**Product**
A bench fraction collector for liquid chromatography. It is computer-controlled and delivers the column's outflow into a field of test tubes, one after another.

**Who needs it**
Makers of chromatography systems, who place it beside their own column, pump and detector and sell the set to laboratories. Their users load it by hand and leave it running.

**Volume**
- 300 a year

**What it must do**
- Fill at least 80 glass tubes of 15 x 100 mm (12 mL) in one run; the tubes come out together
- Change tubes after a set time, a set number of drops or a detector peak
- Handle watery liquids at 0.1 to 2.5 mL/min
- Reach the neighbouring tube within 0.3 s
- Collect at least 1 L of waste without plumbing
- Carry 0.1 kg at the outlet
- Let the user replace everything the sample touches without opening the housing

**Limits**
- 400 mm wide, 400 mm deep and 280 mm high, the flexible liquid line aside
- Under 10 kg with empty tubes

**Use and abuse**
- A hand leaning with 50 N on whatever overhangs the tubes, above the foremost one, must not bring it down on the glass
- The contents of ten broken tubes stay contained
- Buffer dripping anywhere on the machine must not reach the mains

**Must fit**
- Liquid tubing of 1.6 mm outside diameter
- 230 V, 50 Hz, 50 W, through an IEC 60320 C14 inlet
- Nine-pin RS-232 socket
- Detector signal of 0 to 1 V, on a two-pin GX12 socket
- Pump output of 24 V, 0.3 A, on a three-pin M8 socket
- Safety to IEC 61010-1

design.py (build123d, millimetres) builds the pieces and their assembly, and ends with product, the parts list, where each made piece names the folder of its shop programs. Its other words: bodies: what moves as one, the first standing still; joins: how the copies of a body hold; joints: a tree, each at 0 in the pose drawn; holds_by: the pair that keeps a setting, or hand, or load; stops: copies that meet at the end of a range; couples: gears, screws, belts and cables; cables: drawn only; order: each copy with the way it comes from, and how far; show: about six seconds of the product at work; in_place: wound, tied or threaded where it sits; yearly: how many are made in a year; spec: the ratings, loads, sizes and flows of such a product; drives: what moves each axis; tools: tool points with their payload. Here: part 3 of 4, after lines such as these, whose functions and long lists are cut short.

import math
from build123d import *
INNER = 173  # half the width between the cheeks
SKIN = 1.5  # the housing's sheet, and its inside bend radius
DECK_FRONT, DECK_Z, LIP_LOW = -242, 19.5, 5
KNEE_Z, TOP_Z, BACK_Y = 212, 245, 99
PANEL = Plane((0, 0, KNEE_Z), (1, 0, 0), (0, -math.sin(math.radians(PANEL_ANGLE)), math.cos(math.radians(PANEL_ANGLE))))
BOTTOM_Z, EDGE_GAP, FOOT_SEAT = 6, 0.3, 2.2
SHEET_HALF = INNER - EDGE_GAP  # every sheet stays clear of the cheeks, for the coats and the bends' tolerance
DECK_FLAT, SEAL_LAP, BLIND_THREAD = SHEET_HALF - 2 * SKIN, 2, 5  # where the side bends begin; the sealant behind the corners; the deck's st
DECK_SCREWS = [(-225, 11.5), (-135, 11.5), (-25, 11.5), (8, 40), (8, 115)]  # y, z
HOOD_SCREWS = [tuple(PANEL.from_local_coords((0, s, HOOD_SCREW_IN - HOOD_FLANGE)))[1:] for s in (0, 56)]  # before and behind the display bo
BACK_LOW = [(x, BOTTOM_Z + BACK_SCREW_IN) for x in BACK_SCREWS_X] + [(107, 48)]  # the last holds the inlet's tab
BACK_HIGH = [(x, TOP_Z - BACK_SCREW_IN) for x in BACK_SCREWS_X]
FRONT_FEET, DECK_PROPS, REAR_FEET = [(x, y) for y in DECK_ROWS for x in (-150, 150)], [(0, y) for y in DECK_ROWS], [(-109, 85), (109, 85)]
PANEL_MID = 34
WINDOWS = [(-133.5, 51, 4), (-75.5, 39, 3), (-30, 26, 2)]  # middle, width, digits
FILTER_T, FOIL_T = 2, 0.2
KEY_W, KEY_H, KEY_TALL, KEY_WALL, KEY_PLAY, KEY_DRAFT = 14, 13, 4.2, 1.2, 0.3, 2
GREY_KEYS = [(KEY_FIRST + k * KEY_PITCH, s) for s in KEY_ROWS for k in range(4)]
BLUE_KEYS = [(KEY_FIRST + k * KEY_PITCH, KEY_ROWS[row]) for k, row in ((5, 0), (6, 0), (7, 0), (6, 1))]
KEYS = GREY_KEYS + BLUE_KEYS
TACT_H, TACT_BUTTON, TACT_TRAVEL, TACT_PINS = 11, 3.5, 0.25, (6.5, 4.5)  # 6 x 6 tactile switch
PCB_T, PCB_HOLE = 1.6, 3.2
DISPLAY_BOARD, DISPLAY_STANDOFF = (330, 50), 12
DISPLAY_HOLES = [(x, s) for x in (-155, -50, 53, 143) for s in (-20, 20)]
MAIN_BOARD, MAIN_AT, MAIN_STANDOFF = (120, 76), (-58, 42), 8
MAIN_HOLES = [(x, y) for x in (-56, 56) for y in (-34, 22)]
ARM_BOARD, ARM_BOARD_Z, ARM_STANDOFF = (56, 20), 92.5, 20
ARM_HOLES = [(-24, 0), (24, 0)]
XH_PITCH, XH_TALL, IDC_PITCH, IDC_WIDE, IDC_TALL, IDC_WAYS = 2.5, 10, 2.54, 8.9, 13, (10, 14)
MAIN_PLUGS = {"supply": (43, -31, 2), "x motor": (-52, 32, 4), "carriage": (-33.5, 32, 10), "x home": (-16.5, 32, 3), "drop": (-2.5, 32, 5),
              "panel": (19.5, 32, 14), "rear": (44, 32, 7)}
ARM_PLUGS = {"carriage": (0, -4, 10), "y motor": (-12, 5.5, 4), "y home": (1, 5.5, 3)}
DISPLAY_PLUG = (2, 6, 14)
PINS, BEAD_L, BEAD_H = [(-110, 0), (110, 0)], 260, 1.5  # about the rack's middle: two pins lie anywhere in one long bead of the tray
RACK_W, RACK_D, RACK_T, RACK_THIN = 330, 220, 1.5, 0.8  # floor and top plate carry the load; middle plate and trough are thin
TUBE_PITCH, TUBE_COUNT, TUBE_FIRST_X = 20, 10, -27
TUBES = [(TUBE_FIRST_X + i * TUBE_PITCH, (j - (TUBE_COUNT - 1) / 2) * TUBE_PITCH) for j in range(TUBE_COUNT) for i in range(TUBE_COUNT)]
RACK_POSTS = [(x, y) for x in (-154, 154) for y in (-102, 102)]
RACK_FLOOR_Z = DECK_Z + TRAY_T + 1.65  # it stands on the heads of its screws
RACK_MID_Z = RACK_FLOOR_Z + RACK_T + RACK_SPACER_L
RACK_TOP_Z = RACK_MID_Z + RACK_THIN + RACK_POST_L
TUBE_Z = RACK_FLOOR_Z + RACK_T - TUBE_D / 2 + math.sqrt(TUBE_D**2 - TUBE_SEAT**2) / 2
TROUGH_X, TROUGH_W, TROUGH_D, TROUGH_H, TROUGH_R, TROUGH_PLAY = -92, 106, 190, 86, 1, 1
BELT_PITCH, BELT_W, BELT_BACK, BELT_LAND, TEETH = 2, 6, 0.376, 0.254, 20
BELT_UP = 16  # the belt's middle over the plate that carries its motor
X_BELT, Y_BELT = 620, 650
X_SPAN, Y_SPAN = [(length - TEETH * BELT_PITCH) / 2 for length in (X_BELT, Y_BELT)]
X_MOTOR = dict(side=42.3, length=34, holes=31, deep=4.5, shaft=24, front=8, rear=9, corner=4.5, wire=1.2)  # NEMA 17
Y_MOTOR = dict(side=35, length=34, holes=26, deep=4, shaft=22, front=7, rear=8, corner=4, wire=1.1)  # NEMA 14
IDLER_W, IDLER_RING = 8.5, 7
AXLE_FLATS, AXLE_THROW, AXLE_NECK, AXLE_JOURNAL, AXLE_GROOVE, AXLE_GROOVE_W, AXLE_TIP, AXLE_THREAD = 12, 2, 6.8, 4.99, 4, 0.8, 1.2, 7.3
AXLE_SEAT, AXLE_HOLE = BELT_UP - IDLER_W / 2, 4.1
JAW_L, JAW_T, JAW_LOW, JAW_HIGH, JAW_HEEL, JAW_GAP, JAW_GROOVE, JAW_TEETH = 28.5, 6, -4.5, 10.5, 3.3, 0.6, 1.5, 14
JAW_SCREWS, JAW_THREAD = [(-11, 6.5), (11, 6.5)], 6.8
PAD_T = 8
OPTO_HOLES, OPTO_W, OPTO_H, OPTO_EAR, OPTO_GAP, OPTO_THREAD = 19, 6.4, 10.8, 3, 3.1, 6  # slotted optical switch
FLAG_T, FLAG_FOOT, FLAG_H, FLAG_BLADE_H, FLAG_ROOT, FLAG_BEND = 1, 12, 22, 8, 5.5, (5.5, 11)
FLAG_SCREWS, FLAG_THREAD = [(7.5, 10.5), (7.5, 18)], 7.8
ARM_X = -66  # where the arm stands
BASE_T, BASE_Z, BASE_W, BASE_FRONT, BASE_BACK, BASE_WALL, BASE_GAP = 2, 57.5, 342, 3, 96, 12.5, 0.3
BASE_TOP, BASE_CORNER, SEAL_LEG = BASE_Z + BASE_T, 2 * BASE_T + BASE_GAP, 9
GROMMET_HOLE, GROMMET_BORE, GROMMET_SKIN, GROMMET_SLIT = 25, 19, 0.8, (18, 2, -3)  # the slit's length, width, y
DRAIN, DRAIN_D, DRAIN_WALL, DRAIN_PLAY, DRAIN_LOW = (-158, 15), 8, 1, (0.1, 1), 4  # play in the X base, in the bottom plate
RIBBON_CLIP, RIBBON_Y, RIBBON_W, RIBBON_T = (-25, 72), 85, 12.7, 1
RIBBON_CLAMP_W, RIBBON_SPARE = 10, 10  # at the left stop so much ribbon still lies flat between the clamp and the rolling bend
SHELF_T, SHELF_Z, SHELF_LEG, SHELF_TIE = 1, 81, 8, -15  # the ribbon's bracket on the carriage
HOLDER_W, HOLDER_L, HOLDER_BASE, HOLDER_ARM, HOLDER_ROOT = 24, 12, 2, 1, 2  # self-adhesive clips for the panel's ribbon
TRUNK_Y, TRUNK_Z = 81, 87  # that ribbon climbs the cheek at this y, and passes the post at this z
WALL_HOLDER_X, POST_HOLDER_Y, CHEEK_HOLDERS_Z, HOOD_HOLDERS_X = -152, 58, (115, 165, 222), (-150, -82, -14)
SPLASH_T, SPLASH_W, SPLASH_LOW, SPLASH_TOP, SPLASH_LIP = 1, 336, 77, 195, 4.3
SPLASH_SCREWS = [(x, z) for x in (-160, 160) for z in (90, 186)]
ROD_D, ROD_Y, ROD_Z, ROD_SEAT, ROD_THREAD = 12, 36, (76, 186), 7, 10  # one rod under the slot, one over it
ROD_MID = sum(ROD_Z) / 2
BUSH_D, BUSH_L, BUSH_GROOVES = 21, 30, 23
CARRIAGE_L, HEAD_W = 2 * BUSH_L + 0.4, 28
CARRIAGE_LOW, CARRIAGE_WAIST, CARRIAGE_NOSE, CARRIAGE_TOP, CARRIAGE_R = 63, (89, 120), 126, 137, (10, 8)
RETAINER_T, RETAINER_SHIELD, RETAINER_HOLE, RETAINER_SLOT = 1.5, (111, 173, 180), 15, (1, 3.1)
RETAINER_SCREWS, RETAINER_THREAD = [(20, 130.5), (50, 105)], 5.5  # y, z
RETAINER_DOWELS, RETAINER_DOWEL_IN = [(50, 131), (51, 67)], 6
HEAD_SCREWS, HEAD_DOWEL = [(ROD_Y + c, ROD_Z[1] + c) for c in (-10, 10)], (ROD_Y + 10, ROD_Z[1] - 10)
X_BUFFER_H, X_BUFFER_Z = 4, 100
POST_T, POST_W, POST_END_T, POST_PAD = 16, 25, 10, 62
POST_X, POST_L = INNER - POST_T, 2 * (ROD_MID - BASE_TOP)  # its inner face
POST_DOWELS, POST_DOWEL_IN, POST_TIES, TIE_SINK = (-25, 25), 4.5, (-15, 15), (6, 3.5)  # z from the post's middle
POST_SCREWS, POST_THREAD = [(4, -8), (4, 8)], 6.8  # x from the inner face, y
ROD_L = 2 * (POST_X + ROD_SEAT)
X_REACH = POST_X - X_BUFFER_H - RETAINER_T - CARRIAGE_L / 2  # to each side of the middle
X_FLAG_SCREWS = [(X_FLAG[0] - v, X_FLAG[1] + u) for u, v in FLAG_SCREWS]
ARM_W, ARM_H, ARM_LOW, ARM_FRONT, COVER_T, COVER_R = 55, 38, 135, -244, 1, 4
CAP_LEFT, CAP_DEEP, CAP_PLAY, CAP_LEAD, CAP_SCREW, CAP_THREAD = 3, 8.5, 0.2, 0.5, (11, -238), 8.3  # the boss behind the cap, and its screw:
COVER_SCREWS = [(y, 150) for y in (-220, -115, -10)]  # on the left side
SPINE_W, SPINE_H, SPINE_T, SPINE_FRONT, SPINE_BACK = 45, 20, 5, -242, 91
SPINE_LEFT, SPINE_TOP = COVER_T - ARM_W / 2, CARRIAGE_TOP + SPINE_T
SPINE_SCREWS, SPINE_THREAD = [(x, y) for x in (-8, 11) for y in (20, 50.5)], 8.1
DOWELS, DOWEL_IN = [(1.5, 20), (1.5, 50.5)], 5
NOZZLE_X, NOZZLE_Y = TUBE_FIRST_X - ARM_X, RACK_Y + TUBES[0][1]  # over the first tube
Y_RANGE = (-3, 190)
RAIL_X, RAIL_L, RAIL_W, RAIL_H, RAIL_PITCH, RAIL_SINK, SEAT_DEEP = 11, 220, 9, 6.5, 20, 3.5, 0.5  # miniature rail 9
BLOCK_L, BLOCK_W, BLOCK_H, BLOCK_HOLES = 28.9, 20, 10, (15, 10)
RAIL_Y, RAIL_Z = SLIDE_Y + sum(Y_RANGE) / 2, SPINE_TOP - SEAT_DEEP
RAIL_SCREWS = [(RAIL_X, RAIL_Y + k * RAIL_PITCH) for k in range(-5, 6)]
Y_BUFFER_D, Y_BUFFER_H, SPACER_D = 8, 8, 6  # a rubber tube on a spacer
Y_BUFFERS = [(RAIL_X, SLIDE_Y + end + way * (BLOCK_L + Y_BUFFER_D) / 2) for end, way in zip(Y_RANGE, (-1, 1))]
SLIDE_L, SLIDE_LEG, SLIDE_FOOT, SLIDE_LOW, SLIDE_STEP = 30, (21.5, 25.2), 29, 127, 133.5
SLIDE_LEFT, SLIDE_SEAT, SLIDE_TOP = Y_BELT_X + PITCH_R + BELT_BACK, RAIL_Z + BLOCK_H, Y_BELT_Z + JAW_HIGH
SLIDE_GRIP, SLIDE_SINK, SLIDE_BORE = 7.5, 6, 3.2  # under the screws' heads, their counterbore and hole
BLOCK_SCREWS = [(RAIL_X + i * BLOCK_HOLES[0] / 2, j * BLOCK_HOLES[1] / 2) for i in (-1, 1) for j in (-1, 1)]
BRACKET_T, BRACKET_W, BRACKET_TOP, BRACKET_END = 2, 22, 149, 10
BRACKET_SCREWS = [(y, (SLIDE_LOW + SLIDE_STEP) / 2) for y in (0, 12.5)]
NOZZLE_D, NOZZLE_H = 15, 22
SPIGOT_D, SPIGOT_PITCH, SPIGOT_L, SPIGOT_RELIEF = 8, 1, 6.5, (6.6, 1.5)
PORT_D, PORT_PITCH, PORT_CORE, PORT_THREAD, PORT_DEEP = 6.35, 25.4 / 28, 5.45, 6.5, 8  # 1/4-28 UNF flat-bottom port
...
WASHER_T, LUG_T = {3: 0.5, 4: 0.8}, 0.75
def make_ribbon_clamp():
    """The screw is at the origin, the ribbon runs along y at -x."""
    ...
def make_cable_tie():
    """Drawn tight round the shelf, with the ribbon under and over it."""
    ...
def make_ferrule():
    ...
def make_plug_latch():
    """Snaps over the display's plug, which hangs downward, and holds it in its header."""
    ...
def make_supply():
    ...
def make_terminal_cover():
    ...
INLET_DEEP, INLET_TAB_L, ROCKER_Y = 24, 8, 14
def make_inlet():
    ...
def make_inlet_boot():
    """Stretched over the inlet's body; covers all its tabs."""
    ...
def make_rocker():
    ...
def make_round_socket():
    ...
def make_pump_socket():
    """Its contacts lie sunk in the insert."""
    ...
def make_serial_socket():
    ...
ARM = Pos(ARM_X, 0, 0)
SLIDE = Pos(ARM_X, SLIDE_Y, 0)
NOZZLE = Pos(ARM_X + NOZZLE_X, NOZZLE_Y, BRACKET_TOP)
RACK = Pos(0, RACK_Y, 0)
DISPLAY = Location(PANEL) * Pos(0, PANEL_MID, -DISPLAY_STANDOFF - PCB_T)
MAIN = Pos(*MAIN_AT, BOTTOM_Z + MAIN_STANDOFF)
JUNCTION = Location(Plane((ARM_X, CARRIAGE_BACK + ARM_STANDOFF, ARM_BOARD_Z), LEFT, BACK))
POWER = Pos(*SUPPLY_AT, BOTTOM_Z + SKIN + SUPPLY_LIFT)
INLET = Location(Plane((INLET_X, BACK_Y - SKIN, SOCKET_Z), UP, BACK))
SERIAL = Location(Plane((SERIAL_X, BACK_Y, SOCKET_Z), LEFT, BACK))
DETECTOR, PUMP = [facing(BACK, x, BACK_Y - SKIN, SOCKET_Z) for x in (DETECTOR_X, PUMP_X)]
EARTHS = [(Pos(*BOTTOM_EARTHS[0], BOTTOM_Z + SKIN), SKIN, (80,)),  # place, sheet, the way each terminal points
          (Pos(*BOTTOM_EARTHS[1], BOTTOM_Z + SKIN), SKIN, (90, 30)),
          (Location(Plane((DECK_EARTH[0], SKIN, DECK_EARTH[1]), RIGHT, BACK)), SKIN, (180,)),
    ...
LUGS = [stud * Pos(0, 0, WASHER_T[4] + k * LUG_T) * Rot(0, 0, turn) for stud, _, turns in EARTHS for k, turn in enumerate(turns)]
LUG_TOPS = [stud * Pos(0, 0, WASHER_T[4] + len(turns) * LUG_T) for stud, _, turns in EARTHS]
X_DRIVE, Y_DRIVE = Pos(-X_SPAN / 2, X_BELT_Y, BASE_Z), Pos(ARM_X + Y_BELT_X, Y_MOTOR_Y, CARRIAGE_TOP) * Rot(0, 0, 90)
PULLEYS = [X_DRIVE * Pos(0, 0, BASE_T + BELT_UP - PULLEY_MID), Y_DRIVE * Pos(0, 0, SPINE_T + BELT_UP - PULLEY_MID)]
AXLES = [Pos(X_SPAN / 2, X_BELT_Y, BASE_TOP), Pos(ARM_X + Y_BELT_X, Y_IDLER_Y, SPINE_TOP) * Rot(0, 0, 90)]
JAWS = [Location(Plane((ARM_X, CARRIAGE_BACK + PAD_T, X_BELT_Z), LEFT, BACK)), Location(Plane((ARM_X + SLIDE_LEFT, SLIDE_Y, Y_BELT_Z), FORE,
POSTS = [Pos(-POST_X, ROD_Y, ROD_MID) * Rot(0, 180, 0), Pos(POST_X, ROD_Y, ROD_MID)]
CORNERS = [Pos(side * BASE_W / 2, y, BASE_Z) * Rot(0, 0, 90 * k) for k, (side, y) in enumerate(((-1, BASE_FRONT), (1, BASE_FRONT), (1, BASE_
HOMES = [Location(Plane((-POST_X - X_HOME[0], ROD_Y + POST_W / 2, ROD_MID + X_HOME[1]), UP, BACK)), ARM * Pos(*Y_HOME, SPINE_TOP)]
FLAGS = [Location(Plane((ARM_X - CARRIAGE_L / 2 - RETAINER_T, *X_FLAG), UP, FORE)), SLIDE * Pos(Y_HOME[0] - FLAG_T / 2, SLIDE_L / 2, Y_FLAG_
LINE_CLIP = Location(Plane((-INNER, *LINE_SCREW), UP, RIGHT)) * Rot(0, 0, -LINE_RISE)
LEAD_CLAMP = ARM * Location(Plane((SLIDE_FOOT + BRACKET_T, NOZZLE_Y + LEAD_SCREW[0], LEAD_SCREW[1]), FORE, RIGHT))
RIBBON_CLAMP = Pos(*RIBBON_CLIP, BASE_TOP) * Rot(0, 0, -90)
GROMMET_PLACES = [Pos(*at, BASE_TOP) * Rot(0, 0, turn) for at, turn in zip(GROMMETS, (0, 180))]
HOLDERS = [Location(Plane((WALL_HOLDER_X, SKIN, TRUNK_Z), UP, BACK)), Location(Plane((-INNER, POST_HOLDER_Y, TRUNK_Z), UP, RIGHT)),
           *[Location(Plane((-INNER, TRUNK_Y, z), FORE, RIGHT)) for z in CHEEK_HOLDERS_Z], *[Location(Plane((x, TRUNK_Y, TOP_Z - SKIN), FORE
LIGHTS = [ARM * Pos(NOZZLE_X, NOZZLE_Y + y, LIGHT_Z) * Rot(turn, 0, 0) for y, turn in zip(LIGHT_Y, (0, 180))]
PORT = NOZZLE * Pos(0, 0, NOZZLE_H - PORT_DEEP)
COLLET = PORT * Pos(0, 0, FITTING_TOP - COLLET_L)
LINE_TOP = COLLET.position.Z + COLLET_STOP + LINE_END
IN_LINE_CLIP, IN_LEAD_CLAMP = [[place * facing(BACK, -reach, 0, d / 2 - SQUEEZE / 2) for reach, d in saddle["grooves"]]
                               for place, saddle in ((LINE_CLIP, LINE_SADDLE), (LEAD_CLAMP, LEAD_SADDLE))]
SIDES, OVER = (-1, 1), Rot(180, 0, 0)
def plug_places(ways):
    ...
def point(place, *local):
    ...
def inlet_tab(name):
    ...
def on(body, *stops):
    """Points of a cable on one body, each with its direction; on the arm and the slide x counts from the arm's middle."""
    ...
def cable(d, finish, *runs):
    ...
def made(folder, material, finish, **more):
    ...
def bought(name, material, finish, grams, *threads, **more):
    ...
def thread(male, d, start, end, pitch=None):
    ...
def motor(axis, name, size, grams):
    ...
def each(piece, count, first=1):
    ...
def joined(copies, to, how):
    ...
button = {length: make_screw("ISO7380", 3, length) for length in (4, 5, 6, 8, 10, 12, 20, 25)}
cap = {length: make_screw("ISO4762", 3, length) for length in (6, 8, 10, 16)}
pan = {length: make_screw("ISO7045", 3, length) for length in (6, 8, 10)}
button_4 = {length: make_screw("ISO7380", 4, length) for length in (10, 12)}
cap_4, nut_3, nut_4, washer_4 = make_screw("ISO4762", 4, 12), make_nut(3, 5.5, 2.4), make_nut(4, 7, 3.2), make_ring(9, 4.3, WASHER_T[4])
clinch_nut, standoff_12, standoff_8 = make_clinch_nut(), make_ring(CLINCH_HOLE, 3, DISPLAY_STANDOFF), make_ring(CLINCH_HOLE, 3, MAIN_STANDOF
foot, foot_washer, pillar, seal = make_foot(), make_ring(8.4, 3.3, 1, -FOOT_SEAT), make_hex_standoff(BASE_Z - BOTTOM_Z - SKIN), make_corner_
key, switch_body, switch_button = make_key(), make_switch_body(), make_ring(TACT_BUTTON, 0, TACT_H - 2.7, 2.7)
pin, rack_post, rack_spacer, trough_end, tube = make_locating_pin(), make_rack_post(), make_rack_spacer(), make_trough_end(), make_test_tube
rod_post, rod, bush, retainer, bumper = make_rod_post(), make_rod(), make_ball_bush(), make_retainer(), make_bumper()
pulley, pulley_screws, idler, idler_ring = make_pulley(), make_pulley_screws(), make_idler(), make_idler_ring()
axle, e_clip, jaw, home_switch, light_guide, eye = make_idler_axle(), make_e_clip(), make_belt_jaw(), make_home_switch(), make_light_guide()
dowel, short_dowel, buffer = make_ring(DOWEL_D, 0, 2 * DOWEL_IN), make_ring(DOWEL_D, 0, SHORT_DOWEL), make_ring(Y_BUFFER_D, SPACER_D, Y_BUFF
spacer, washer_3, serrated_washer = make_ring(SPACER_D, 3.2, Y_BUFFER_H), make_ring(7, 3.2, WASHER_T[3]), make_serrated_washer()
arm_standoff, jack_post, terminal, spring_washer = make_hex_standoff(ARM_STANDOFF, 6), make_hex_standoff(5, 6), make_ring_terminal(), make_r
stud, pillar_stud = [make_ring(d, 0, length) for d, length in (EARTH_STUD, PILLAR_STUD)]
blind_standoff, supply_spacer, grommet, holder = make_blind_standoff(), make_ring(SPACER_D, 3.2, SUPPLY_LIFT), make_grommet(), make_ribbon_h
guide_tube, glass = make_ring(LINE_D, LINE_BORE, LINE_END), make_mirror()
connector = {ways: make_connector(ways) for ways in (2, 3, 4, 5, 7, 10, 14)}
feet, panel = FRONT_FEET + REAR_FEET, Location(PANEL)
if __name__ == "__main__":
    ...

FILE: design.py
    assembly = Compound(children=[
        Pos(0, 0, 0) * make_deck(),  # Deck-1
        Pos(-INNER, 0, 0) * make_left_cheek(),  # Left cheek-1
        Pos(INNER, 0, 0) * make_right_cheek(),  # Right cheek-1
        Pos(0, 0, 0) * make_hood(),  # Hood-1
        Pos(0, 0, 0) * make_bottom_plate(),  # Bottom plate-1
        Pos(0, BACK_Y, 0) * make_rear_cover(),  # Rear cover-1
        *[facing((-side, 0, 0), side * (SHEET_HALF - SKIN), y, z) * button[5] for side in SIDES for y, z in DECK_SCREWS],  # Deck screw
        *[facing((-side, 0, 0), side * (SHEET_HALF - SKIN), y, z) * button[5] for side in SIDES for y, z in HOOD_SCREWS],  # Hood screw
        Pos(0, 0, 0) * make_left_seal(),  # Left seal-1
        Pos(0, 0, 0) * make_right_seal(),  # Right seal-1
        *[facing(DOWN, x, y, DECK_Z) * blind_standoff for x, y in FRONT_FEET + DECK_PROPS],  # Deck standoff
        *[facing(DOWN, x, y, BOTTOM_Z) * button[6] for x, y in DECK_PROPS],  # Bottom screw
        *[Pos(x, y, BOTTOM_Z + SKIN) * pillar for x, y in REAR_FEET],  # Pillar
        *[Pos(x, y, BASE_TOP) * OVER * pillar_stud for x, y in REAR_FEET],  # Pillar stud
        *[Pos(x, y, BOTTOM_Z) * foot for x, y in feet],  # Foot
        *[Pos(x, y, BOTTOM_Z) * foot_washer for x, y in feet],  # Foot washer
        *[facing(DOWN, x, y, BOTTOM_Z - FOOT_SEAT) * pan[8] for x, y in feet],  # Foot screw
        *[facing(FORE, x, BACK_Y - 2 * SKIN, z) * clinch_nut for x, z in BACK_LOW],  # Bottom nut
        *[facing(FORE, x, BACK_Y - 2 * SKIN, z) * clinch_nut for x, z in BACK_HIGH],  # Hood nut
        *[facing(BACK, x, BACK_Y, z) * button[5] for x, z in BACK_LOW + BACK_HIGH],  # Rear screw

        panel * make_overlay(),  # Overlay-1
        panel * Pos(0, 0, FOIL_T) * make_keypad_foil(),  # Keypad foil-1
        panel * Pos(WINDOWS[0][0], PANEL_MID, -SKIN - FILTER_T) * make_filter(0),  # Long filter-1
        panel * Pos(WINDOWS[1][0], PANEL_MID, -SKIN - FILTER_T) * make_filter(1),  # Middle filter-1
        panel * Pos(WINDOWS[2][0], PANEL_MID, -SKIN - FILTER_T) * make_filter(2),  # Short filter-1

        *[panel * Pos(x, s, FOIL_T - KEY_TALL) * key for x, s in GREY_KEYS],  # Grey key
        *[panel * Pos(x, s, FOIL_T - KEY_TALL) * key for x, s in BLUE_KEYS],  # Blue key
        *[panel * Pos(x, s, -DISPLAY_STANDOFF) * switch_body for x, s in KEYS],  # Key switch
        *[panel * Pos(x, s, -DISPLAY_STANDOFF) * switch_button for x, s in KEYS],  # Key switch button
        *[panel * Pos(x, PANEL_MID + s) * OVER * standoff_12 for x, s in DISPLAY_HOLES],  # Display standoff
        DISPLAY * make_display_board(),  # Display board-1
        *[DISPLAY * Pos(x, s) * OVER * pan[6] for x, s in DISPLAY_HOLES],  # Display screw
        DISPLAY * Pos(*DISPLAY_PLUG[:2]) * OVER * make_plug_latch(),  # Plug latch-1
        *[place * holder for place in HOLDERS],  # Ribbon holder

        *[RACK * Pos(x, y, DECK_Z) * pin for x, y in PINS],  # Locating pin
        *[RACK * Pos(x, y, DECK_Z - SKIN) * OVER * nut_3 for x, y in PINS],  # Pin nut
        RACK * Pos(0, 0, DECK_Z) * make_tray(),  # Tray-1
        RACK * Pos(0, 0, RACK_FLOOR_Z) * make_rack_floor(),  # Rack floor-1
        RACK * Pos(0, 0, RACK_MID_Z) * make_middle_plate(),  # Middle plate-1
        RACK * Pos(0, 0, RACK_TOP_Z) * make_rack_plate(),  # Rack plate-1
        *[RACK * Pos(x, y, RACK_FLOOR_Z + RACK_T) * rack_spacer for x, y in RACK_POSTS],  # Rack spacer
        *[RACK * Pos(x, y, RACK_MID_Z + RACK_THIN) * rack_post for x, y in RACK_POSTS],  # Rack post
        *[RACK * Pos(x, y, RACK_FLOOR_Z) * OVER * button[25] for x, y in RACK_POSTS],  # Rack foot screw
        *[RACK * Pos(x, y, RACK_TOP_Z + RACK_T) * button[6] for x, y in RACK_POSTS],  # Rack top screw
        RACK * Pos(TROUGH_X, 0, RACK_FLOOR_Z + RACK_T) * make_trough(),  # Trough-1
        *[RACK * Pos(TROUGH_X, y, RACK_FLOOR_Z + RACK_T) * trough_end for y in (RACK_THIN - TROUGH_D / 2, TROUGH_D / 2)],  # Trough end
        *[RACK * Pos(x, y, TUBE_Z) * tube for x, y in TUBES],  # Test tube

        Pos(0, 0, 0) * make_x_base(),  # X base-1
        Pos(0, 0, 0) * make_splash_plate(),  # Splash plate-1
        *[facing(FORE, x, BACK_Y - SKIN - SPLASH_T, z) * clinch_nut for x, z in SPLASH_SCREWS],  # Splash nut
        *[facing(BACK, x, BACK_Y, z) * button[5] for x, z in SPLASH_SCREWS],  # Splash screw
        *[place * seal for place in CORNERS],  # Corner seal
        Pos(*DRAIN, DRAIN_LOW) * make_drain(),  # Drain-1
        *[place * grommet for place in GROMMET_PLACES],  # Grommet
        GROMMET_PLACES[1] * make_ribbon_seal(),  # Ribbon seal-1
        *[place * rod_post for place in POSTS],  # Rod post
        *[facing(DOWN, side * (POST_X + x), ROD_Y + y, BASE_Z) * cap[8] for side in SIDES for x, y in POST_SCREWS],  # Post screw
        *[place * facing(RIGHT, POST_T - POST_DOWEL_IN, 0, z) * short_dowel for place in POSTS for z in POST_DOWELS],  # Post dowel
        *[place * facing(LEFT, TIE_SINK[1], 0, z) * cap[16] for place in POSTS for z in POST_TIES],  # Tie screw
        *[facing(RIGHT, 0, ROD_Y, z) * rod for z in ROD_Z],  # Guide rod
        *[place * facing(RIGHT, POST_END_T, 0, z) * button_4[10] for place in POSTS for z in POST_SEATS],  # Rod screw
        *[facing((side, 0, 0), side * POST_X, ROD_Y, X_BUFFER_Z) * bumper for side in SIDES],  # X buffer
        X_DRIVE * make_motor_caps(X_MOTOR),  # X motor caps-1
        X_DRIVE * make_motor_stator(X_MOTOR),  # X motor stator-1
        X_DRIVE * make_motor_shaft(X_MOTOR),  # X motor shaft-1
        X_DRIVE * make_motor_leads(X_MOTOR),  # X motor leads-1
        *[X_DRIVE * Pos(x, y, BASE_T) * cap[6] for x, y in square(X_MOTOR["holes"])],  # X motor screw
        X_DRIVE * Pos(0, 0, BASE_T + BELT_UP - BELT_W / 2) * make_belt(X_SPAN),  # X belt-1
        AXLES[0] * Pos(0, AXLE_THROW, -BASE_T - WASHER_T[4]) * OVER * make_hex_screw(4, 8, 7, 2.8),  # X axle screw-1
        ARM * make_carriage(),  # Carriage-1
        ARM * make_carriage_head(),  # Carriage head-1
        *[ARM * place * Pos(0, 0, -BUSH_L) * bush for z in ROD_Z for place in on_both_ends([(ROD_Y, z)])],  # Ball bush
        *[ARM * place * Pos(0, 0, -RETAINER_DOWEL_IN) * short_dowel for place in on_both_ends(RETAINER_DOWELS) + on_both_ends([HEAD_DOWEL])],  # Retainer dowel
        *[ARM * Pos(x, 0, 0) * retainer for x in (-CARRIAGE_L / 2 - RETAINER_T, CARRIAGE_L / 2)],  # Retainer
        *[ARM * place * Pos(0, 0, RETAINER_T) * button[6] for place in on_both_ends(RETAINER_SCREWS + HEAD_SCREWS)],  # Retainer screw
        JAWS[0] * Pos(0, 0, -PAD_T) * make_belt_pad(),  # Belt pad-1
        *[JAWS[0] * Pos(u, v, JAW_T) * button[20] for u, v in JAW_SCREWS],  # X jaw screw
        *[FLAGS[0] * facing(BACK, u, FLAG_T, v) * button[4] for u, v in FLAG_SCREWS],  # X flag screw
        *[ARM * facing(RIGHT, -CARRIAGE_L / 2, y, z) * clinch_nut for y, z in X_FLAG_SCREWS],  # X flag nut

        *[place * pulley for place in PULLEYS],  # Pulley
        *[place * pulley_screws for place in PULLEYS],  # Pulley screws
        *[place * axle for place in AXLES],  # Idler axle
        *[place * Pos(0, 0, BELT_UP) * Rot(0, 0, span % BELT_PITCH * 180 / TEETH) * idler for place, span in zip(AXLES, (X_SPAN, Y_SPAN))],  # Idler
        *[place * Pos(0, 0, AXLE_SEAT) * idler_ring for place in AXLES],  # Idler inner ring
        *[place * Pos(0, 0, AXLE_SEAT + IDLER_W + 0.05) * e_clip for place in AXLES],  # Idler clip
        *[place * Pos(0, AXLE_THROW, -t) * OVER * washer_4 for place, t in zip(AXLES, (BASE_T, SPINE_T))],  # Axle washer
        *[place * jaw for place in JAWS],  # Belt jaw
        FLAGS[0] * make_home_flag(),  # Home flag-1
        FLAGS[1] * make_long_flag(),  # Long flag-1
        *[place * home_switch for place in HOMES],  # Home switch
        *[place * Pos(side * OPTO_HOLES / 2, 0, OPTO_EAR) * cap[8] for place in HOMES for side in SIDES],  # Home screw
        LINE_CLIP * make_line_clip(),  # Line clip-1
        LINE_CLIP * Pos(0, 0, LINE_SADDLE["size"][2]) * washer_3,  # Clip washer-1
        LINE_CLIP * Pos(0, 0, LINE_SADDLE["size"][2] + WASHER_T[3]) * button[10],  # Clip screw-1
        RIBBON_CLAMP * make_ribbon_clamp(),  # Ribbon clamp-1
        RIBBON_CLAMP * Pos(0, 0, -BASE_T) * stud,  # Clip stud-1
        RIBBON_CLAMP * Pos(0, 0, CLIP_GRIP) * nut_4,  # Clip nut-1
        ARM * make_ribbon_bracket(),  # Ribbon bracket-1
        ARM * Pos(SHELF_TIE, RIBBON_Y, SHELF_Z + SHELF_T / 2) * make_cable_tie(),  # Ribbon tie-1

        ARM * make_spine(),  # Spine-1
        *[ARM * Pos(x, y, CARRIAGE_TOP - DOWEL_IN) * dowel for x, y in DOWELS],  # Dowel
        *[ARM * Pos(x, y, SPINE_TOP) * cap_4 for x, y in SPINE_SCREWS],  # Spine screw
        ARM * Pos(RAIL_X, RAIL_Y, RAIL_Z) * make_rail(),  # Rail-1
        *[ARM * Pos(x, y, RAIL_Z + RAIL_H - RAIL_SINK) * cap[6] for x, y in RAIL_SCREWS],  # Rail screw
        *[ARM * Pos(x, y, RAIL_Z) * buffer for x, y in Y_BUFFERS],  # Y buffer
        *[ARM * Pos(x, y, RAIL_Z) * spacer for x, y in Y_BUFFERS],  # Buffer spacer
        *[ARM * Pos(x, y, RAIL_Z + Y_BUFFER_H) * washer_3 for x, y in Y_BUFFERS],  # Buffer washer
        *[ARM * Pos(x, y, RAIL_Z + Y_BUFFER_H + WASHER_T[3]) * button[12] for x, y in Y_BUFFERS],  # Buffer screw
        Y_DRIVE * make_motor_caps(Y_MOTOR),  # Y motor caps-1
        Y_DRIVE * make_motor_stator(Y_MOTOR),  # Y motor stator-1
        Y_DRIVE * make_motor_shaft(Y_MOTOR),  # Y motor shaft-1
        Y_DRIVE * make_motor_leads(Y_MOTOR),  # Y motor leads-1
        *[ARM * Pos(x, y, SPINE_TOP) * cap[8] for x, y in Y_MOTOR_SCREWS],  # Y motor screw
        Y_DRIVE * Pos(0, 0, SPINE_T + BELT_UP - BELT_W / 2) * Rot(0, 0, 180) * make_belt(Y_SPAN),  # Y belt-1
        AXLES[1] * Pos(0, AXLE_THROW, -SPINE_T - WASHER_T[4]) * OVER * button_4[12],  # Y axle screw-1
        ARM * make_arm_cover(),  # Arm cover-1
        *[ARM * facing(LEFT, -ARM_W / 2, y, z) * button[6] for y, z in COVER_SCREWS],  # Cover screw
        ARM * make_arm_cap(),  # Arm cap-1
        ARM * facing(DOWN, *CAP_SCREW, CARRIAGE_TOP) * button[12],  # Cap screw-1
        SLIDE * Pos(RAIL_X, 0, RAIL_Z) * make_rail_block(),  # Rail block-1
        SLIDE * make_slide(),  # Slide-1
        *[SLIDE * Pos(x, y, SLIDE_SEAT + SLIDE_GRIP) * cap[10] for x, y in BLOCK_SCREWS],  # Block screw
        *[JAWS[1] * Pos(u, v, JAW_T) * button[12] for u, v in JAW_SCREWS],  # Y jaw screw
        *[FLAGS[1] * facing(BACK, u, FLAG_T, v) * button[8] for u, v in FLAG_SCREWS],  # Y flag screw

        NOZZLE * make_nozzle_bracket(),  # Nozzle bracket-1
        *[ARM * facing(RIGHT, SLIDE_FOOT + BRACKET_T, NOZZLE_Y + y, z) * button[8] for y, z in BRACKET_SCREWS],  # Bracket screw
        NOZZLE * make_nozzle_body(),  # Nozzle body-1
        NOZZLE * Pos(0, 0, -BRACKET_T) * make_spout(),  # Spout-1
        PORT * make_ferrule(),  # Ferrule-1
        PORT * make_fitting(),  # Fitting-1
        COLLET * make_collet(),  # Collet-1
        COLLET * Pos(0, 0, COLLET_STOP) * guide_tube,  # Guide tube-1
        IN_LINE_CLIP[0] * Pos(0, 0, -LINE_TAIL) * guide_tube,  # Guide tube-2
        ARM * Pos(NOZZLE_X, NOZZLE_Y, LINE_TOP - WRAP_L) * make_line_wrap(),  # Line wrap-1
        LEAD_CLAMP * make_lead_clamp(),  # Lead clamp-1
        LEAD_CLAMP * Pos(0, 0, LEAD_SADDLE["size"][2]) * button[6],  # Clamp screw-1
        ARM * Pos(NOZZLE_X, NOZZLE_Y, TIP_Z) * make_ring(CAPILLARY_D, CAPILLARY_BORE, LINE_TOP - TIP_Z),  # Capillary-1
        *[place * light_guide for place in LIGHTS],  # Light guide
        *[place * Location(MITRE) * glass for place in LIGHTS],  # Mirror
        ARM * facing(LEFT, SLIDE_LEG[0], NOZZLE_Y + LIGHT_Y[0], LIGHT_Z) * eye,  # Drop emitter-1
        ARM * facing(LEFT, SLIDE_LEG[0], NOZZLE_Y + LIGHT_Y[1], LIGHT_Z) * eye,  # Drop receiver-1

        MAIN * make_main_board(),  # Main board-1
        *[MAIN * Pos(x, y, -MAIN_STANDOFF) * standoff_8 for x, y in MAIN_HOLES],  # Main standoff
        *[MAIN * Pos(x, y, PCB_T) * pan[6] for x, y in MAIN_HOLES],  # Main screw
        JUNCTION * make_arm_board(),  # Arm board-1
        *[JUNCTION * Pos(x, y, -ARM_STANDOFF) * arm_standoff for x, y in ARM_HOLES],  # Arm standoff
        *[JUNCTION * Pos(x, y, PCB_T + SHELF_T) * pan[8] for x, y in ARM_HOLES],  # Arm board screw
        *[place * connector[2] for place in plug_places(2)],  # Connector 2
        *[place * connector[3] for place in plug_places(3)],  # Connector 3
        *[place * connector[4] for place in plug_places(4)],  # Connector 4
        *[place * connector[5] for place in plug_places(5)],  # Connector 5
        *[place * connector[7] for place in plug_places(7)],  # Connector 7
        *[place * connector[10] for place in plug_places(10)],  # Connector 10
        *[place * connector[14] for place in plug_places(14)],  # Connector 14
        POWER * make_supply(),  # Power supply-1
        POWER * make_terminal_cover(),  # Terminal cover-1
        *[POWER * Pos(x, y) * OVER * supply_spacer for x, y in SUPPLY_HOLES],  # Supply spacer
        *[POWER * Pos(x, y, -SUPPLY_LIFT - SKIN) * OVER * spring_washer for x, y in SUPPLY_HOLES],  # Supply washer
        *[POWER * Pos(x, y, -SUPPLY_LIFT - SKIN - SUPPLY_WASHER) * OVER * pan[10] for x, y in SUPPLY_HOLES],  # Supply screw
        INLET * make_inlet(),  # Mains inlet-1
        INLET * Pos(0, ROCKER_Y, 2) * Rot(0, -9, 0) * make_rocker(),  # Mains rocker-1
        INLET * make_inlet_boot(),  # Inlet boot-1
        DETECTOR * make_round_socket(),  # Round socket-1
        DETECTOR * Pos(0, 0, SKIN - NUT_SEAT) * make_nut(12, 14, 2, NUT_SEAT),  # Socket nut-1
        PUMP * make_pump_socket(),  # Pump socket-1
        PUMP * Pos(0, 0, SKIN - NUT_SEAT) * make_nut(10, 12, 2.5, NUT_SEAT),  # Pump nut-1
        SERIAL * make_serial_socket(),  # Serial socket-1
        *[SERIAL * Pos(side * SERIAL_HOLES / 2, 0, 1) * jack_post for side in SIDES],  # Jack post
        *[SERIAL * Pos(side * SERIAL_HOLES / 2, 0, -SKIN) * Rot(180, 0, 30) * nut_3 for side in SIDES],  # Jack nut
        *[place * Pos(0, 0, -t) * stud for place, t, _ in EARTHS],  # Earth stud
        *[place * serrated_washer for place, _, _ in EARTHS],  # Earth washer
        *[place * terminal for place in LUGS],  # Earth terminal
        *[place * nut_4 for place in LUG_TOPS],  # Earth nut
    ])

WHITE, SHEET, PLATE, STAINLESS = "#e6e9f0 paint", "aluminium 5052-H32", "aluminium 6061-T6", "stainless steel 304"
NORMAL, INWARD = [round(c, 4) for c in PANEL.z_dir], [round(-c, 4) for c in PANEL.z_dir]
PULLEY_NAME, IDLER_NAME = "timing pulley GT2, 20 teeth, 6 mm belt, bore 5", "toothed idler GT2, 20 teeth, 6 mm belt, on two ball bearings, bore 5"
RAIL_NAME, SWITCH_NAME = "profile rail and carriage miniature 9, standard, 220 long, 1.86 kN", "tactile switch 6 x 6 x 11, through-hole, 1.6 N"
SUPPLY_NAME, INLET_NAME = "enclosed power supply 24 V 50 W, 2.2 A, 99 x 82 x 30", "IEC appliance inlet with switch and fuse, C14, 10 A, snap-in, 1.5 mm"
SOCKET_NAME, FOOT_NAME = "GX aviation connector, 12 mm panel socket, 2 pins, 125 V, 5 A", "rubber foot 12 x 6, screw hole M3, 3 kg"
PUMP_NAME, SEALANT = "circular connector M8 A, 3 pins, panel, rear mount, 60 V, 3 A", "polyurethane sealant, a bead from the cartridge"
# Every screw of the two axes goes in with medium thread locker. The two on the rubber home flag are turned only until their heads rest on it.
STANDARD = {"ISO7380 M3x4": ["X flag screw"], "ISO7380 M3x5": ["Deck screw", "Hood screw", "Splash screw", "Rear screw"],
            "ISO7380 M3x6": ["Bottom screw", "Rack top screw", "Retainer screw", "Cover screw", "Clamp screw"],
            "ISO7380 M3x8": ["Y flag screw", "Bracket screw"], "ISO7380 M3x10": ["Clip screw"], "ISO7380 M3x12": ["Buffer screw", "Y jaw screw", "Cap screw"],
            "ISO7380 M3x20": ["X jaw screw"], "ISO7380 M3x25": ["Rack foot screw"],
            "ISO7380 M4x10": ["Rod screw"], "ISO7380 M4x12": ["Y axle screw"], "ISO4017 M4x8": ["X axle screw"],
            "ISO4762 M3x6": ["X motor screw", "Rail screw"], "ISO4762 M3x8": ["Home screw", "Y motor screw", "Post screw"], "ISO4762 M3x10": ["Block screw"],
            "ISO4762 M3x16": ["Tie screw"], "ISO4762 M4x12": ["Spine screw"],
            "ISO7045 M3x6": ["Display screw", "Main screw"], "ISO7045 M3x8": ["Arm board screw", "Foot screw"], "ISO7045 M3x10": ["Supply screw"],
            "ISO4032 M3": ["Pin nut", "Jack nut"], "ISO4032 M4": ["Clip nut", "Earth nut"], "ISO7089 M3": ["Buffer washer", "Clip washer"], "ISO7089 M4": ["Axle washer"],
            "CLINCH M3": ["Bottom nut", "Hood nut", "Splash nut", "X flag nut"], "STANDOFF M3x12": ["Display standoff"], "STANDOFF M3x8": ["Main standoff"],
            "STUD M3x8": ["Pillar stud"], "STUD M4x10": ["Earth stud", "Clip stud"], "DIN6799 4": ["Idler clip"],
            "ISO2338 3x8": ["Post dowel", "Retainer dowel"], "ISO2338 3x10": ["Dowel"], "FOOT 8x4": ["X buffer"]}
MAIN_CONNECTORS = [f"Connector {ways}-1" for _, _, ways in MAIN_PLUGS.values()]
ARM_CONNECTORS = [f"Connector {ways}-2" for _, _, ways in ARM_PLUGS.values()]
DECK_STANDOFFS, FOOT_COUNT = each("Deck standoff", len(FRONT_FEET + DECK_PROPS)), len(FRONT_FEET + REAR_FEET)
EARTHED = ["Bottom plate-1", "Bottom plate-1", "Deck-1", "X base-1", "X base-1", "Hood-1", "Rear cover-1"]
SWITCHES, BUTTONS = each("Key switch", len(KEYS)), each("Key switch button", len(KEYS))
CAPS, FILTERS = each("Grey key", len(GREY_KEYS)) + each("Blue key", len(BLUE_KEYS)), ["Long filter-1", "Middle filter-1", "Short filter-1"]
CHEEK_HOLDERS, HOOD_HOLDERS = each("Ribbon holder", 1 + len(CHEEK_HOLDERS_Z), 2), each("Ribbon holder", len(HOOD_HOLDERS_X), 3 + len(CHEEK_HOLDERS_Z))
MOTOR_PARTS = ("caps", "stator", "shaft", "leads")
X_RANGE, SPEED = [round(side * X_REACH - ARM_X, 1) for side in SIDES], 160
TURN_A_MM = 360 / (TEETH * BELT_PITCH)
LAST = (TUBE_COUNT - 1) * TUBE_PITCH
RIBBON_Z, SHELF_UNDER, SHELF_OVER = BASE_TOP + RIBBON_T / 2, SHELF_Z - RIBBON_T / 2, SHELF_Z + SHELF_T + RIBBON_T / 2
ROLL_R = (SHELF_UNDER - RIBBON_Z) / 2
ROLL_X = RIBBON_CLIP[0] + RIBBON_CLAMP_W / 2 + RIBBON_SPARE + (ARM_X + X_REACH) / 2  # the ribbon's bend goes half as far as the arm
SLIT_Y, RIBBON_SLIT_Y = [point(place, 0, GROMMET_SLIT[2], 0)[1] for place in GROMMET_PLACES]
HELD = HOLDER_BASE + RIBBON_T / 2
WALL_RUN, CHEEK_RUN, HOOD_RUN = SKIN + HELD, HELD - INNER, TOP_Z - SKIN - HELD  # y, x and z of the panel's ribbon in its clips
LEAD_Z = TRUNK_Z + HOLDER_W / 2 - HOLDER_ROOT - LEAD_D / 2  # the drop counter's lead shares the clip on the wall
LINE_BACK = [round(-c, 3) for c in Plane(LINE_CLIP).y_dir]

def line_way(aside=0):
    """From the guide tube's end on the nozzle, over the arm, to its end on the left cheek."""
    def shifted(*stops):
        return [((x, round(y + dy * aside, 2), round(z + dz * aside, 2)), way) for (x, y, z), way, (dy, dz) in stops]

    below = [round(-c, 3) for c in Plane(LINE_CLIP).x_dir][1:]
    return (on("slide", *shifted(((NOZZLE_X, NOZZLE_Y, LINE_TOP), UP, (1, 0)), ((46, -231, 219), (0.3, -0.9, 0.35), (0.35, 0.95)), ((58, -266, 235), (0.05, -0.45, 0.9), (0.9, 0.45)),
                                 ((51, -263, 256), (-0.6, 0.6, 0.5), (0.65, -0.75)), ((30, -229, 251), (-0.45, 0.8, -0.35), (-0.4, -0.9))))
            + on("arm", *shifted(((-18, -151, 216), (-0.55, 0.75, -0.35), (-0.4, -0.9))))
            + on("frame", *shifted(((-152, -44, 178), (-0.55, 0.8, -0.25), (-0.3, -0.95)), (point(IN_LINE_CLIP[0], 0, 0, LINE_END - LINE_TAIL), LINE_BACK, below))))


def through_slit(x, way, y=SLIT_Y):
    return [((x, y, z), way) for z in (BASE_TOP + 3, BASE_Z - 3)][::-way[2]]


product = {
    "name": "Computer-controlled fraction collector",
    "yearly": 300,
    "pieces": {
        "Deck": made("deck", SHEET, WHITE),
        "Left cheek": made("left_cheek", PLATE, WHITE),
        "Right cheek": made("right_cheek", PLATE, WHITE),
        "Hood": made("hood", SHEET, WHITE),
        "Bottom plate": made("bottom_plate", SHEET, WHITE),
        "Rear cover": made("rear_cover", SHEET, WHITE),
        "Overlay": made("overlay", "PET", "#d3d5e6 plastic"),
        "Keypad foil": made("keypad_foil", "PET", "clear", flexible=True),
        "Long filter": made("long_filter", "acrylic", "#6e2414 plastic"),
        "Middle filter": made("middle_filter", "acrylic", "#6e2414 plastic"),
        "Short filter": made("short_filter", "acrylic", "#6e2414 plastic"),
        "Grey key": made("key", "ABS", "#8e8e98 plastic"),
        "Blue key": made("key", "ABS", "#2a6cae plastic"),
        "Display board": made("display_board", "FR4", "green plastic"),
        "Main board": made("main_board", "FR4", "green plastic"),
        "Arm board": made("arm_board", "FR4", "green plastic"),
        "Locating pin": made("locating_pin", "stainless steel 303", "stainless steel"),
        "Tray": made("tray", "PP", "#f2f3f5 plastic"),
        "Rack floor": made("rack_floor", STAINLESS, "stainless steel"),
        "Middle plate": made("middle_plate", STAINLESS, "stainless steel"),
        "Rack plate": made("rack_plate", STAINLESS, "stainless steel"),
        "Rack spacer": made("rack_spacer", "stainless steel 303", "stainless steel"),
        "Rack post": made("rack_post", "stainless steel 303", "stainless steel"),
        "Trough": made("trough", STAINLESS, "polished stainless steel"),
        "Trough end": made("trough_end", STAINLESS, "polished stainless steel"),
        "X base": made("x_base", SHEET, "aluminium"),
        "Drain": made("drain", "aluminium 6063-T6", "aluminium"),
        "Splash plate": made("splash_plate", SHEET, "#8a7058 paint"),
        "Rod post": made("rod_post", PLATE, "#3c3622 paint"),
        "Carriage": made("carriage", PLATE, "aluminium"),
        "Carriage head": made("carriage_head", PLATE, "aluminium"),
        "Retainer": made("retainer", "steel DC01", "blackened steel"),
        "Belt pad": made("belt_pad", PLATE, "aluminium"),
        "Belt jaw": made("belt_jaw", PLATE, "aluminium"),
        "Idler axle": made("idler_axle", "stainless steel 303", "stainless steel"),
        # Soft, so that it folds under a finger trapped at the slot's end
        "Home flag": bought("flag for a slotted optical switch, polyurethane rubber 70 Shore A, black, cast to drawing", "polyurethane rubber", "black rubber", 0.32),
        "Long flag": made("long_flag", STAINLESS, "stainless steel"),
        "Ribbon bracket": made("ribbon_bracket", STAINLESS, "stainless steel"),
        "Spine": made("spine", "aluminium 6063-T6", "aluminium"),
        "Arm cover": made("arm_cover", SHEET, "#9c9ba5 paint"),
        "Arm cap": made("arm_cap", PLATE, "#9c9ba5 paint"),
        "Line clip": made("line_clip", "acetal (POM)", "white plastic"),
        "Lead clamp": made("lead_clamp", "acetal (POM)", "white plastic"),
        "Slide": made("slide", "acetal (POM)", "white plastic"),
        "Nozzle bracket": made("nozzle_bracket", STAINLESS, "stainless steel"),
        "Nozzle body": made("nozzle_body", "PP", "white plastic", threads=[thread(True, SPIGOT_D, (0, 0, -SPIGOT_RELIEF[1]), (0, 0, -SPIGOT_L), SPIGOT_PITCH),
                                                                           thread(False, PORT_D, (0, 0, NOZZLE_H), (0, 0, NOZZLE_H - PORT_THREAD), PORT_PITCH)]),
        "Fitting": made("fitting", "PP", "white plastic", threads=[thread(True, PORT_D, (0, 0, FITTING_HEAD - FITTING_RELIEF[1]), (0, 0, FITTING_NOSE[1]), PORT_PITCH)]),
        "Light guide": made("light_guide", "acrylic", "clear"),
        "Spout": made("spout", "PP", "white plastic", threads=[thread(False, SPIGOT_D, (0, 0, 0), (0, 0, -SPOUT_THREAD), SPIGOT_PITCH)]),

        **{piece: {"bought": name, **({"finish": "stainless steel"} if name.startswith("ISO7380") else {})} for name, pieces in STANDARD.items() for piece in pieces},
        **motor("X", "NEMA stepper motor 17, 42 x 34, D shaft 5, 0.26 N m", X_MOTOR, (53.2, 162.6, 4.1)),
        **motor("Y", "NEMA stepper motor 14, 35 x 34, D shaft 5, 0.18 N m", Y_MOTOR, (32.2, 134, 3.8)),
        "Pulley": bought(PULLEY_NAME, "aluminium 6061", "aluminium", 6, thread(False, 3, (2.5, 0, 3.5), (8, 0, 3.5)), thread(False, 3, (0, 2.5, 3.5), (0, 8, 3.5))),
        "Pulley screws": bought(PULLEY_NAME, "steel 45H", "black steel", 0.45, thread(True, 3, (2.5, 0, 3.5), (7.5, 0, 3.5)), thread(True, 3, (0, 2, 3.5), (0, 7, 3.5))),
        "Idler": bought(IDLER_NAME, "aluminium 6061", "aluminium", 3),
        "Idler inner ring": bought(IDLER_NAME, "bearing steel", "steel", 1.2),
        "X belt": bought(f"timing belt round-tooth 2 mm, 6 wide, endless, {X_BELT} long", "rubber", "black rubber", 5, flexible=True),
        "Y belt": bought(f"timing belt round-tooth 2 mm, 6 wide, endless, {Y_BELT} long", "rubber", "black rubber", 5, flexible=True),
        "Guide rod": bought(f"hardened and ground linear shaft 12 h6, {ROD_L} long, both ends tapped M4, stainless", "hardened stainless steel", "steel", 287,
                            *[thread(False, 4, (0, 0, end * ROD_L / 2), (0, 0, end * (ROD_L / 2 - ROD_THREAD))) for end in SIDES]),
        "Ball bush": bought("linear ball bush 12 x 21 x 30, standard, 410 N", "bearing steel", "steel", 32),
        "Rail": bought(RAIL_NAME, "hardened stainless steel", "steel", 84),
        "Rail block": bought(RAIL_NAME, "hardened stainless steel", "steel", 16, *[thread(False, 3, (x - RAIL_X, y, BLOCK_H), (x - RAIL_X, y, BLOCK_H - 3)) for x, y in BLOCK_SCREWS]),
        "Y buffer": bought("rubber tube 6 x 8, 8 long", "rubber", "black rubber", 0.2),
        "Buffer spacer": bought("aluminium round spacer M3 x 8, plain, outside 6", "aluminium", "aluminium", 0.44),
        "Supply spacer": bought("aluminium round spacer M3 x 6, plain, outside 6", "aluminium", "aluminium", 0.33),
        "Deck standoff": bought("closed-end clinch standoff M3, 12 long, tapped 5 deep, head drawn as pressed in", "zinc steel", "zinc steel", 1.11,
                                thread(False, 3, (0, 0, 12), (0, 0, 12 - BLIND_THREAD))),
        "Home switch": bought("slotted optical switch 5 V with three leads, 3.1 mm slot, holes 19 apart", "PC", "black plastic", 1.2),
        "Foot": bought(FOOT_NAME, "rubber", "black rubber", 0.54),
        "Foot washer": bought(FOOT_NAME, "zinc steel", "zinc steel", 0.37),
        "Pillar": bought("hexagon standoff M3 x 50, female-female, 5.5 across flats, brass", "brass", "brass", 10.4, thread(False, 3, (0, 0, 0), (0, 0, 8)), thread(False, 3, (0, 0, 50), (0, 0, 42))),
        "Arm standoff": bought("male-female hexagon standoff M3 x 20 + 6, 5.5 across flats, brass", "brass", "brass", 4.45,
                               thread(True, 3, (0, 0, 0), (0, 0, -6)), thread(False, 3, (0, 0, ARM_STANDOFF), (0, 0, ARM_STANDOFF - 6))),
        "Jack post": bought("D-sub jack post M3 x 5 + 6, brass", "brass", "nickel", 1.2, thread(True, 3, (0, 0, 0), (0, 0, -6)), thread(False, 3, (0, 0, 5), (0, 0, 0.5))),
        "Grommet": bought("rubber grommet, blind, for a 25 mm hole, 25 x 19, 2 mm panel", "rubber", "black rubber", 3.3, flexible=True),
        "Corner seal": bought(SEALANT, "polyurethane rubber", "grey rubber", 0.4),
        "Ribbon seal": bought(SEALANT, "polyurethane rubber", "grey rubber", 1.3),
        **{f"{side} seal": bought(f"white {SEALANT}", "polyurethane rubber", "#e6e9f0 plastic", 1.2) for side in ("Left", "Right")},
        "Ribbon holder": bought("self-adhesive nylon clip for flat cable to 20 wide, 24 x 12", "PA6", "white plastic", 0.9),
        "Plug latch": bought("retaining clip for a 14-way box header and its ribbon plug", "PA6", "black plastic", 0.15, flexible=True),
        "Collet": bought("push-in cartridge for 3 mm tube, barbed, for a seat 6 x 9, with collet", "stainless steel", "stainless steel", 1),
        "Guide tube": bought("PA12 tubing 3 x 2, an end of the line's guide", "PA12", "white plastic", 0.08, flexible=True),
        "Line wrap": bought("spiral wrapping band 3 mm, polyethylene, the first turns", "LDPE", "white plastic", 0.02, flexible=True),
        "Mirror": bought("aluminised glass mirror 5 x 4 x 0.7, 90 % at 940 nm", "glass", "chrome", 0.035),
        "Ribbon tie": bought("cable tie 2.5 x 100, nylon, 80 N", "PA6", "white plastic", 0.2, flexible=True),
        "Ribbon clamp": bought("nylon flat cable clamp 13 mm, 10 wide, M4", "PA6", "white plastic", 0.5),
        "Test tube": bought("test tube 15 x 100, 12 mL, borosilicate", "glass", "clear", 10, prop=True),
        "Ferrule": bought("flangeless ferrule for 1.6 tubing, 1/4-28 flat-bottom port", "PP", "white plastic", 0.02),
        "Capillary": bought("PTFE tubing 1.6 x 1, the end of the line", "PTFE", "white plastic", 0.14),
        "Drop emitter": bought("infrared emitter 940 nm, 2 mm, half angle 20 degrees, 1.3 V 20 mA", "epoxy", "clear", 0.015),
        "Drop receiver": bought("phototransistor 940 nm, 2 mm, 5 V", "epoxy", "black plastic", 0.015),
        "Key switch": bought(SWITCH_NAME, "PA6", "black plastic", 0.25),
        "Key switch button": bought(SWITCH_NAME, "PA6", "black plastic", 0.12),
        **{f"Connector {ways}": bought(f"JST XH header with plug, {ways} ways, 3 A", "PA6", "white plastic", 0.2 * ways) for ways in (2, 3, 4, 5, 7)},
        **{f"Connector {ways}": bought(f"IDC box header with ribbon plug, {ways} ways, 1 A", "PBT", "black plastic", 0.25 * ways) for ways in IDC_WAYS},
        "Power supply": bought(SUPPLY_NAME, "aluminium", "aluminium", 230, *[thread(False, 3, (x, y, 0), (x, y, SUPPLY_THREAD)) for x, y in SUPPLY_HOLES]),
        "Supply washer": bought("conical spring washer M3, DIN 6796, 3.2 x 7 x 0.6", "spring steel", "zinc steel", 0.14),
        "Terminal cover": bought(SUPPLY_NAME, "PC", "clear", 1.5),
        "Mains inlet": bought(INLET_NAME, "PA6", "black plastic", 27),
        "Mains rocker": bought(INLET_NAME, "PC", "red plastic", 1.5),
        "Inlet boot": bought("insulating boot for a switched and fused IEC inlet", "rubber", "black rubber", 12, flexible=True),
        "Round socket": bought(SOCKET_NAME, "zinc alloy", "nickel", 6, thread(True, 12, (0, 0, 0), (0, 0, 9.5), 1)),
        "Socket nut": bought(SOCKET_NAME, "brass", "nickel", 1, thread(False, 12, (0, 0, NUT_SEAT), (0, 0, NUT_SEAT + 2), 1)),
        "Pump socket": bought(PUMP_NAME, "brass", "nickel", 5.7, thread(True, 10, (0, 0, 0), (0, 0, 8), 0.75)),
        "Pump nut": bought(PUMP_NAME, "brass", "nickel", 1, thread(False, 10, (0, 0, NUT_SEAT), (0, 0, NUT_SEAT + 2.5), 0.75)),
        "Serial socket": bought("D-sub DE-9 panel socket, solder cups, RS-232", "steel", "nickel", 6),
        "Earth washer": bought("serrated lock washer M4, DIN 6798 A, outer teeth", "spring steel", "zinc steel", 0.14),
        "Earth terminal": bought("crimp ring terminal M4, red, 0.5-1.5 mm2", "copper", "tin", 0.7)},
    # Each belt runs round with its pulleys; it is listed with the link that carries them
    "bodies": {
        "frame": [],
        "arm": ["Carriage-1", "Carriage head-1", "Belt pad-1", "Belt jaw-1", "Home flag-1", "Spine-1", "Rail-1", "Y motor caps-1", "Y motor stator-1", "Y motor leads-1", "Y belt-1", "Idler axle-2",
                "Idler inner ring-2", "Idler clip-2", "Axle washer-2", "Y axle screw-1", "Home switch-2", "Arm cover-1", "Arm board-1", *ARM_CONNECTORS,
                "Arm cap-1", "Cap screw-1", "Ribbon bracket-1", "Ribbon tie-1", *each("Retainer dowel", 6),
                *each("Ball bush", 4), *each("Retainer", 2), *each("Retainer screw", 8), *each("X jaw screw", 2), *each("X flag screw", 2), *each("X flag nut", 2), *each("Dowel", 2),
                *each("Spine screw", 4), *each("Rail screw", len(RAIL_SCREWS)), *each("Y buffer", 2), *each("Buffer spacer", 2), *each("Buffer washer", 2),
                *each("Buffer screw", 2), *each("Y motor screw", 4), *each("Home screw", 2, 3), *each("Cover screw", 3), *each("Arm standoff", 2), *each("Arm board screw", 2)],
        "slide": ["Rail block-1", "Slide-1", "Belt jaw-2", "Long flag-1", "Nozzle bracket-1", "Nozzle body-1", "Spout-1", "Ferrule-1", "Fitting-1", "Capillary-1",
                  "Collet-1", "Guide tube-1", "Line wrap-1", "Lead clamp-1", "Clamp screw-1", *each("Mirror", 2),
                  *each("Light guide", 2), "Drop emitter-1", "Drop receiver-1", *each("Block screw", 4), *each("Y jaw screw", 2), *each("Y flag screw", 2), *each("Bracket screw", 2)],
        "x rotor": ["X motor shaft-1", "Pulley-1", "Pulley screws-1"],
        "y rotor": ["Y motor shaft-1", "Pulley-2", "Pulley screws-2"],
        "x idler": ["Idler-1"],
        "y idler": ["Idler-2"],
        **{f"key {k}": [cap, button] for k, (cap, button) in enumerate(zip(CAPS, BUTTONS), 1)}},
    "joins": [
        *joined(DECK_STANDOFFS, "Deck-1", "press"), *joined(each("Display standoff", 8) + each("Hood nut", 4), "Hood-1", "press"),
        *joined(each("Main standoff", 4) + each("Bottom nut", len(BACK_LOW)), "Bottom plate-1", "press"), *joined(each("Splash nut", 4), "Splash plate-1", "press"),
        *joined(each("X flag nut", 2), "Retainer-1", "press"), *[[f"Earth stud-{k}", sheet, "press"] for k, sheet in enumerate(EARTHED, 1)],
        *joined(FILTERS + ["Overlay-1"], "Hood-1", "glue"), ["Keypad foil-1", "Overlay-1", "glue"],
        *joined(SWITCHES + ["Connector 14-2"], "Display board-1", "solder"), *[[cap, button, "press"] for cap, button in zip(CAPS, BUTTONS)],
        *joined(MAIN_CONNECTORS, "Main board-1", "solder"), *joined(ARM_CONNECTORS, "Arm board-1", "solder"),
        ["Mains inlet-1", "Bottom plate-1", "snap"], ["Inlet boot-1", "Mains inlet-1", "press"], *joined(each("Grommet", 2), "X base-1", "snap"), ["Ribbon seal-1", "Grommet-2", "glue"],
        *[[f"{side} seal-1", to, "glue"] for side in ("Left", "Right") for to in ("Deck-1", f"{side} cheek-1")], ["Plug latch-1", "Connector 14-2", "snap"],
        ["Ribbon holder-1", "Deck-1", "glue"], *joined(CHEEK_HOLDERS, "Left cheek-1", "glue"), *joined(HOOD_HOLDERS, "Hood-1", "glue"),
        *joined(each("Pillar stud", 2) + ["Clip stud-1"], "X base-1", "press"), *joined(each("Corner seal", 4) + ["Drain-1"], "X base-1", "glue"),
        ["X buffer-1", "Rod post-1", "glue"], ["X buffer-2", "Rod post-2", "glue"],
        *joined(each("Post dowel", 2), "Rod post-1", "press"), *joined(each("Post dowel", 2, 3), "Rod post-2", "press"),
        *joined(each("Dowel", 2) + each("Retainer dowel", 4), "Carriage-1", "press"), *joined(each("Retainer dowel", 2, 5), "Carriage head-1", "press"),
        ["Ribbon tie-1", "Ribbon bracket-1", "tie"], ["Ferrule-1", "Capillary-1", "crimp"],
        ["Collet-1", "Fitting-1", "press"], ["Guide tube-1", "Collet-1", "clamp"], ["Guide tube-2", "Line clip-1", "clamp"], ["Line wrap-1", "Guide tube-1", "tie"],
        *[[f"Mirror-{k}", f"Light guide-{k}", "glue"] for k in (1, 2)],
        *joined(each("Light guide", 2) + ["Drop emitter-1", "Drop receiver-1"], "Slide-1", "press"),
        *joined(each("Trough end", 2), "Trough-1", "weld"),
        ["Tray-1", "Deck-1", "rests"], *joined(each("Rack foot screw", 4), "Tray-1", "rests"),
        *joined(["Trough-1"] + each("Test tube", len(TUBES)), "Rack floor-1", "rests")],
    "joints": [
        {"name": "X", "type": "slide", "on": "frame", "moves": "arm", "at": [ARM_X, ROD_Y, ROD_MID], "axis": list(RIGHT), "range": X_RANGE},
        {"name": "Y", "type": "slide", "on": "arm", "moves": "slide", "at": point(SLIDE, RAIL_X, 0, RAIL_Z + RAIL_H / 2), "axis": list(BACK), "range": list(Y_RANGE)},
        {"name": "x rotor", "type": "hinge", "on": "frame", "moves": "x rotor", "at": point(X_DRIVE, 0, 0, 0), "axis": list(UP)},
        {"name": "y rotor", "type": "hinge", "on": "arm", "moves": "y rotor", "at": point(Y_DRIVE, 0, 0, 0), "axis": list(UP)},
        {"name": "x idler", "type": "hinge", "on": "frame", "moves": "x idler", "at": point(AXLES[0], 0, 0, BELT_UP), "axis": list(UP)},
        {"name": "y idler", "type": "hinge", "on": "arm", "moves": "y idler", "at": point(AXLES[1], 0, 0, BELT_UP), "axis": list(UP)},
        # A finger presses each key through the foil; the dome in its switch holds the button up against the switch's lid, and ends its stroke
        *[{"name": f"key {k}", "type": "slide", "on": "frame", "moves": f"key {k}", "at": point(Location(PANEL), x, s, 0), "axis": INWARD, "range": [0, TACT_TRAVEL],
           "holds_by": [SWITCHES[k - 1], BUTTONS[k - 1]]} for k, (x, s) in enumerate(KEYS, 1)]],
    "stops": [{"joint": "X", "at": end, "between": [f"Retainer-{k}", f"X buffer-{k}"]} for k, end in enumerate(X_RANGE, 1)]
             + [{"joint": "Y", "at": end, "between": ["Rail block-1", f"Y buffer-{k}"]} for k, end in enumerate(Y_RANGE, 1)],
    # A jaw is no wheel: it is clamped to its belt's straight run, and goes 40 mm for each turn of the pulley
    "couples": [
        {"follows": "x rotor", "drive": "X", "ratio": TURN_A_MM, "between": ["Pulley-1", "Belt jaw-1"], "belt": "X belt-1"},
        {"follows": "x idler", "drive": "x rotor", "between": ["Idler-1", "Pulley-1"], "belt": "X belt-1"},
        {"follows": "y rotor", "drive": "Y", "ratio": TURN_A_MM, "between": ["Pulley-2", "Belt jaw-2"], "belt": "Y belt-1"},
        {"follows": "y idler", "drive": "y rotor", "between": ["Idler-2", "Pulley-2"], "belt": "Y belt-1"}],
    # Peak: the holding torque at the set current, on the pulley's pitch radius; rated: half of it, as a stepper gives at speed.
    # The belts are set to 15 N (X) and 12 N (Y) a run, which the motors' shafts bear: plucked, their free runs sound 73 and 62 Hz.
    "drives": [{"joint": "X", "by": ["X motor stator-1", "X motor shaft-1"], "rated": 15, "peak": 31, "speed": SPEED},
               {"joint": "Y", "by": ["Y motor stator-1", "Y motor shaft-1"], "rated": 14, "peak": 28, "speed": SPEED}],
    "tools": [{"on": "Spout-1", "at": [ARM_X + NOZZLE_X, NOZZLE_Y, TIP_Z], "payload_kg": 0.1}],
    # Rails
    #   230 V, 0.3 A: inlet, its 1 A fuse and two-pole switch, to the supply, all on the bottom plate. The inlet's earth has a stud of its own there; a second stud
    #     earths the supply and the X base, and the X base earths deck, hood and rear cover. The studs are clinched in bare metal, on seats masked from the coat.
    #     The cheeks have earth from the X base through the posts' bare feet and pads.
    #   24 V, 2.2 A: the supply, to the main board's "supply" plug and its 2 A fuse; feeds both motor drivers, and the pump output through a 0.35 A resettable fuse.
    #   5 V, 1 A: the main board's step-down module; feeds controller, display, home switches and drop counter.
    # Loads
    #   X motor, set to 1 A of its 1.3 A a phase, 0.2 N m: A4988 driver A1, "x motor" plug, four-core lead.
    #   Y motor, 0.8 A a phase, 0.18 N m: A4988 driver A2, ten-way ribbon to the arm board, a twisted pair for each phase.
    #   X home switch: controller input, "x home" plug. Y home switch: controller input, by the arm board and the ribbon.
    #   Drop counter: emitter from 5 V, receiver to the amplifier and comparator, "drop" plug, a screened four-core lead wrapped to the line's guide tube.
    #   Digits and keys: fourteen-way ribbon to the display board's latched plug. The stop key pulls both drivers to sleep by wire, and interrupts the controller.
    #   Serial port, detector input (0 to 1 V) and pump output (24 V, 0.3 A): three unlike sockets, one loom to the "rear" plug. There are no brakes, encoders or fans.
    # The rear cover carries no mains; its loom and its earth lead lie in loops, so that it can be drawn 60 back and unplugged.
    "cables": [
        cable(2, "brown plastic", on("frame", (inlet_tab("L"), FORE), ((136.5, 55.5, 29), RIGHT), (inlet_tab("L in"), BACK))),
        cable(2, "blue plastic", on("frame", (inlet_tab("N"), FORE), ((136.5, 55.5, 43), RIGHT), (inlet_tab("N in"), BACK))),
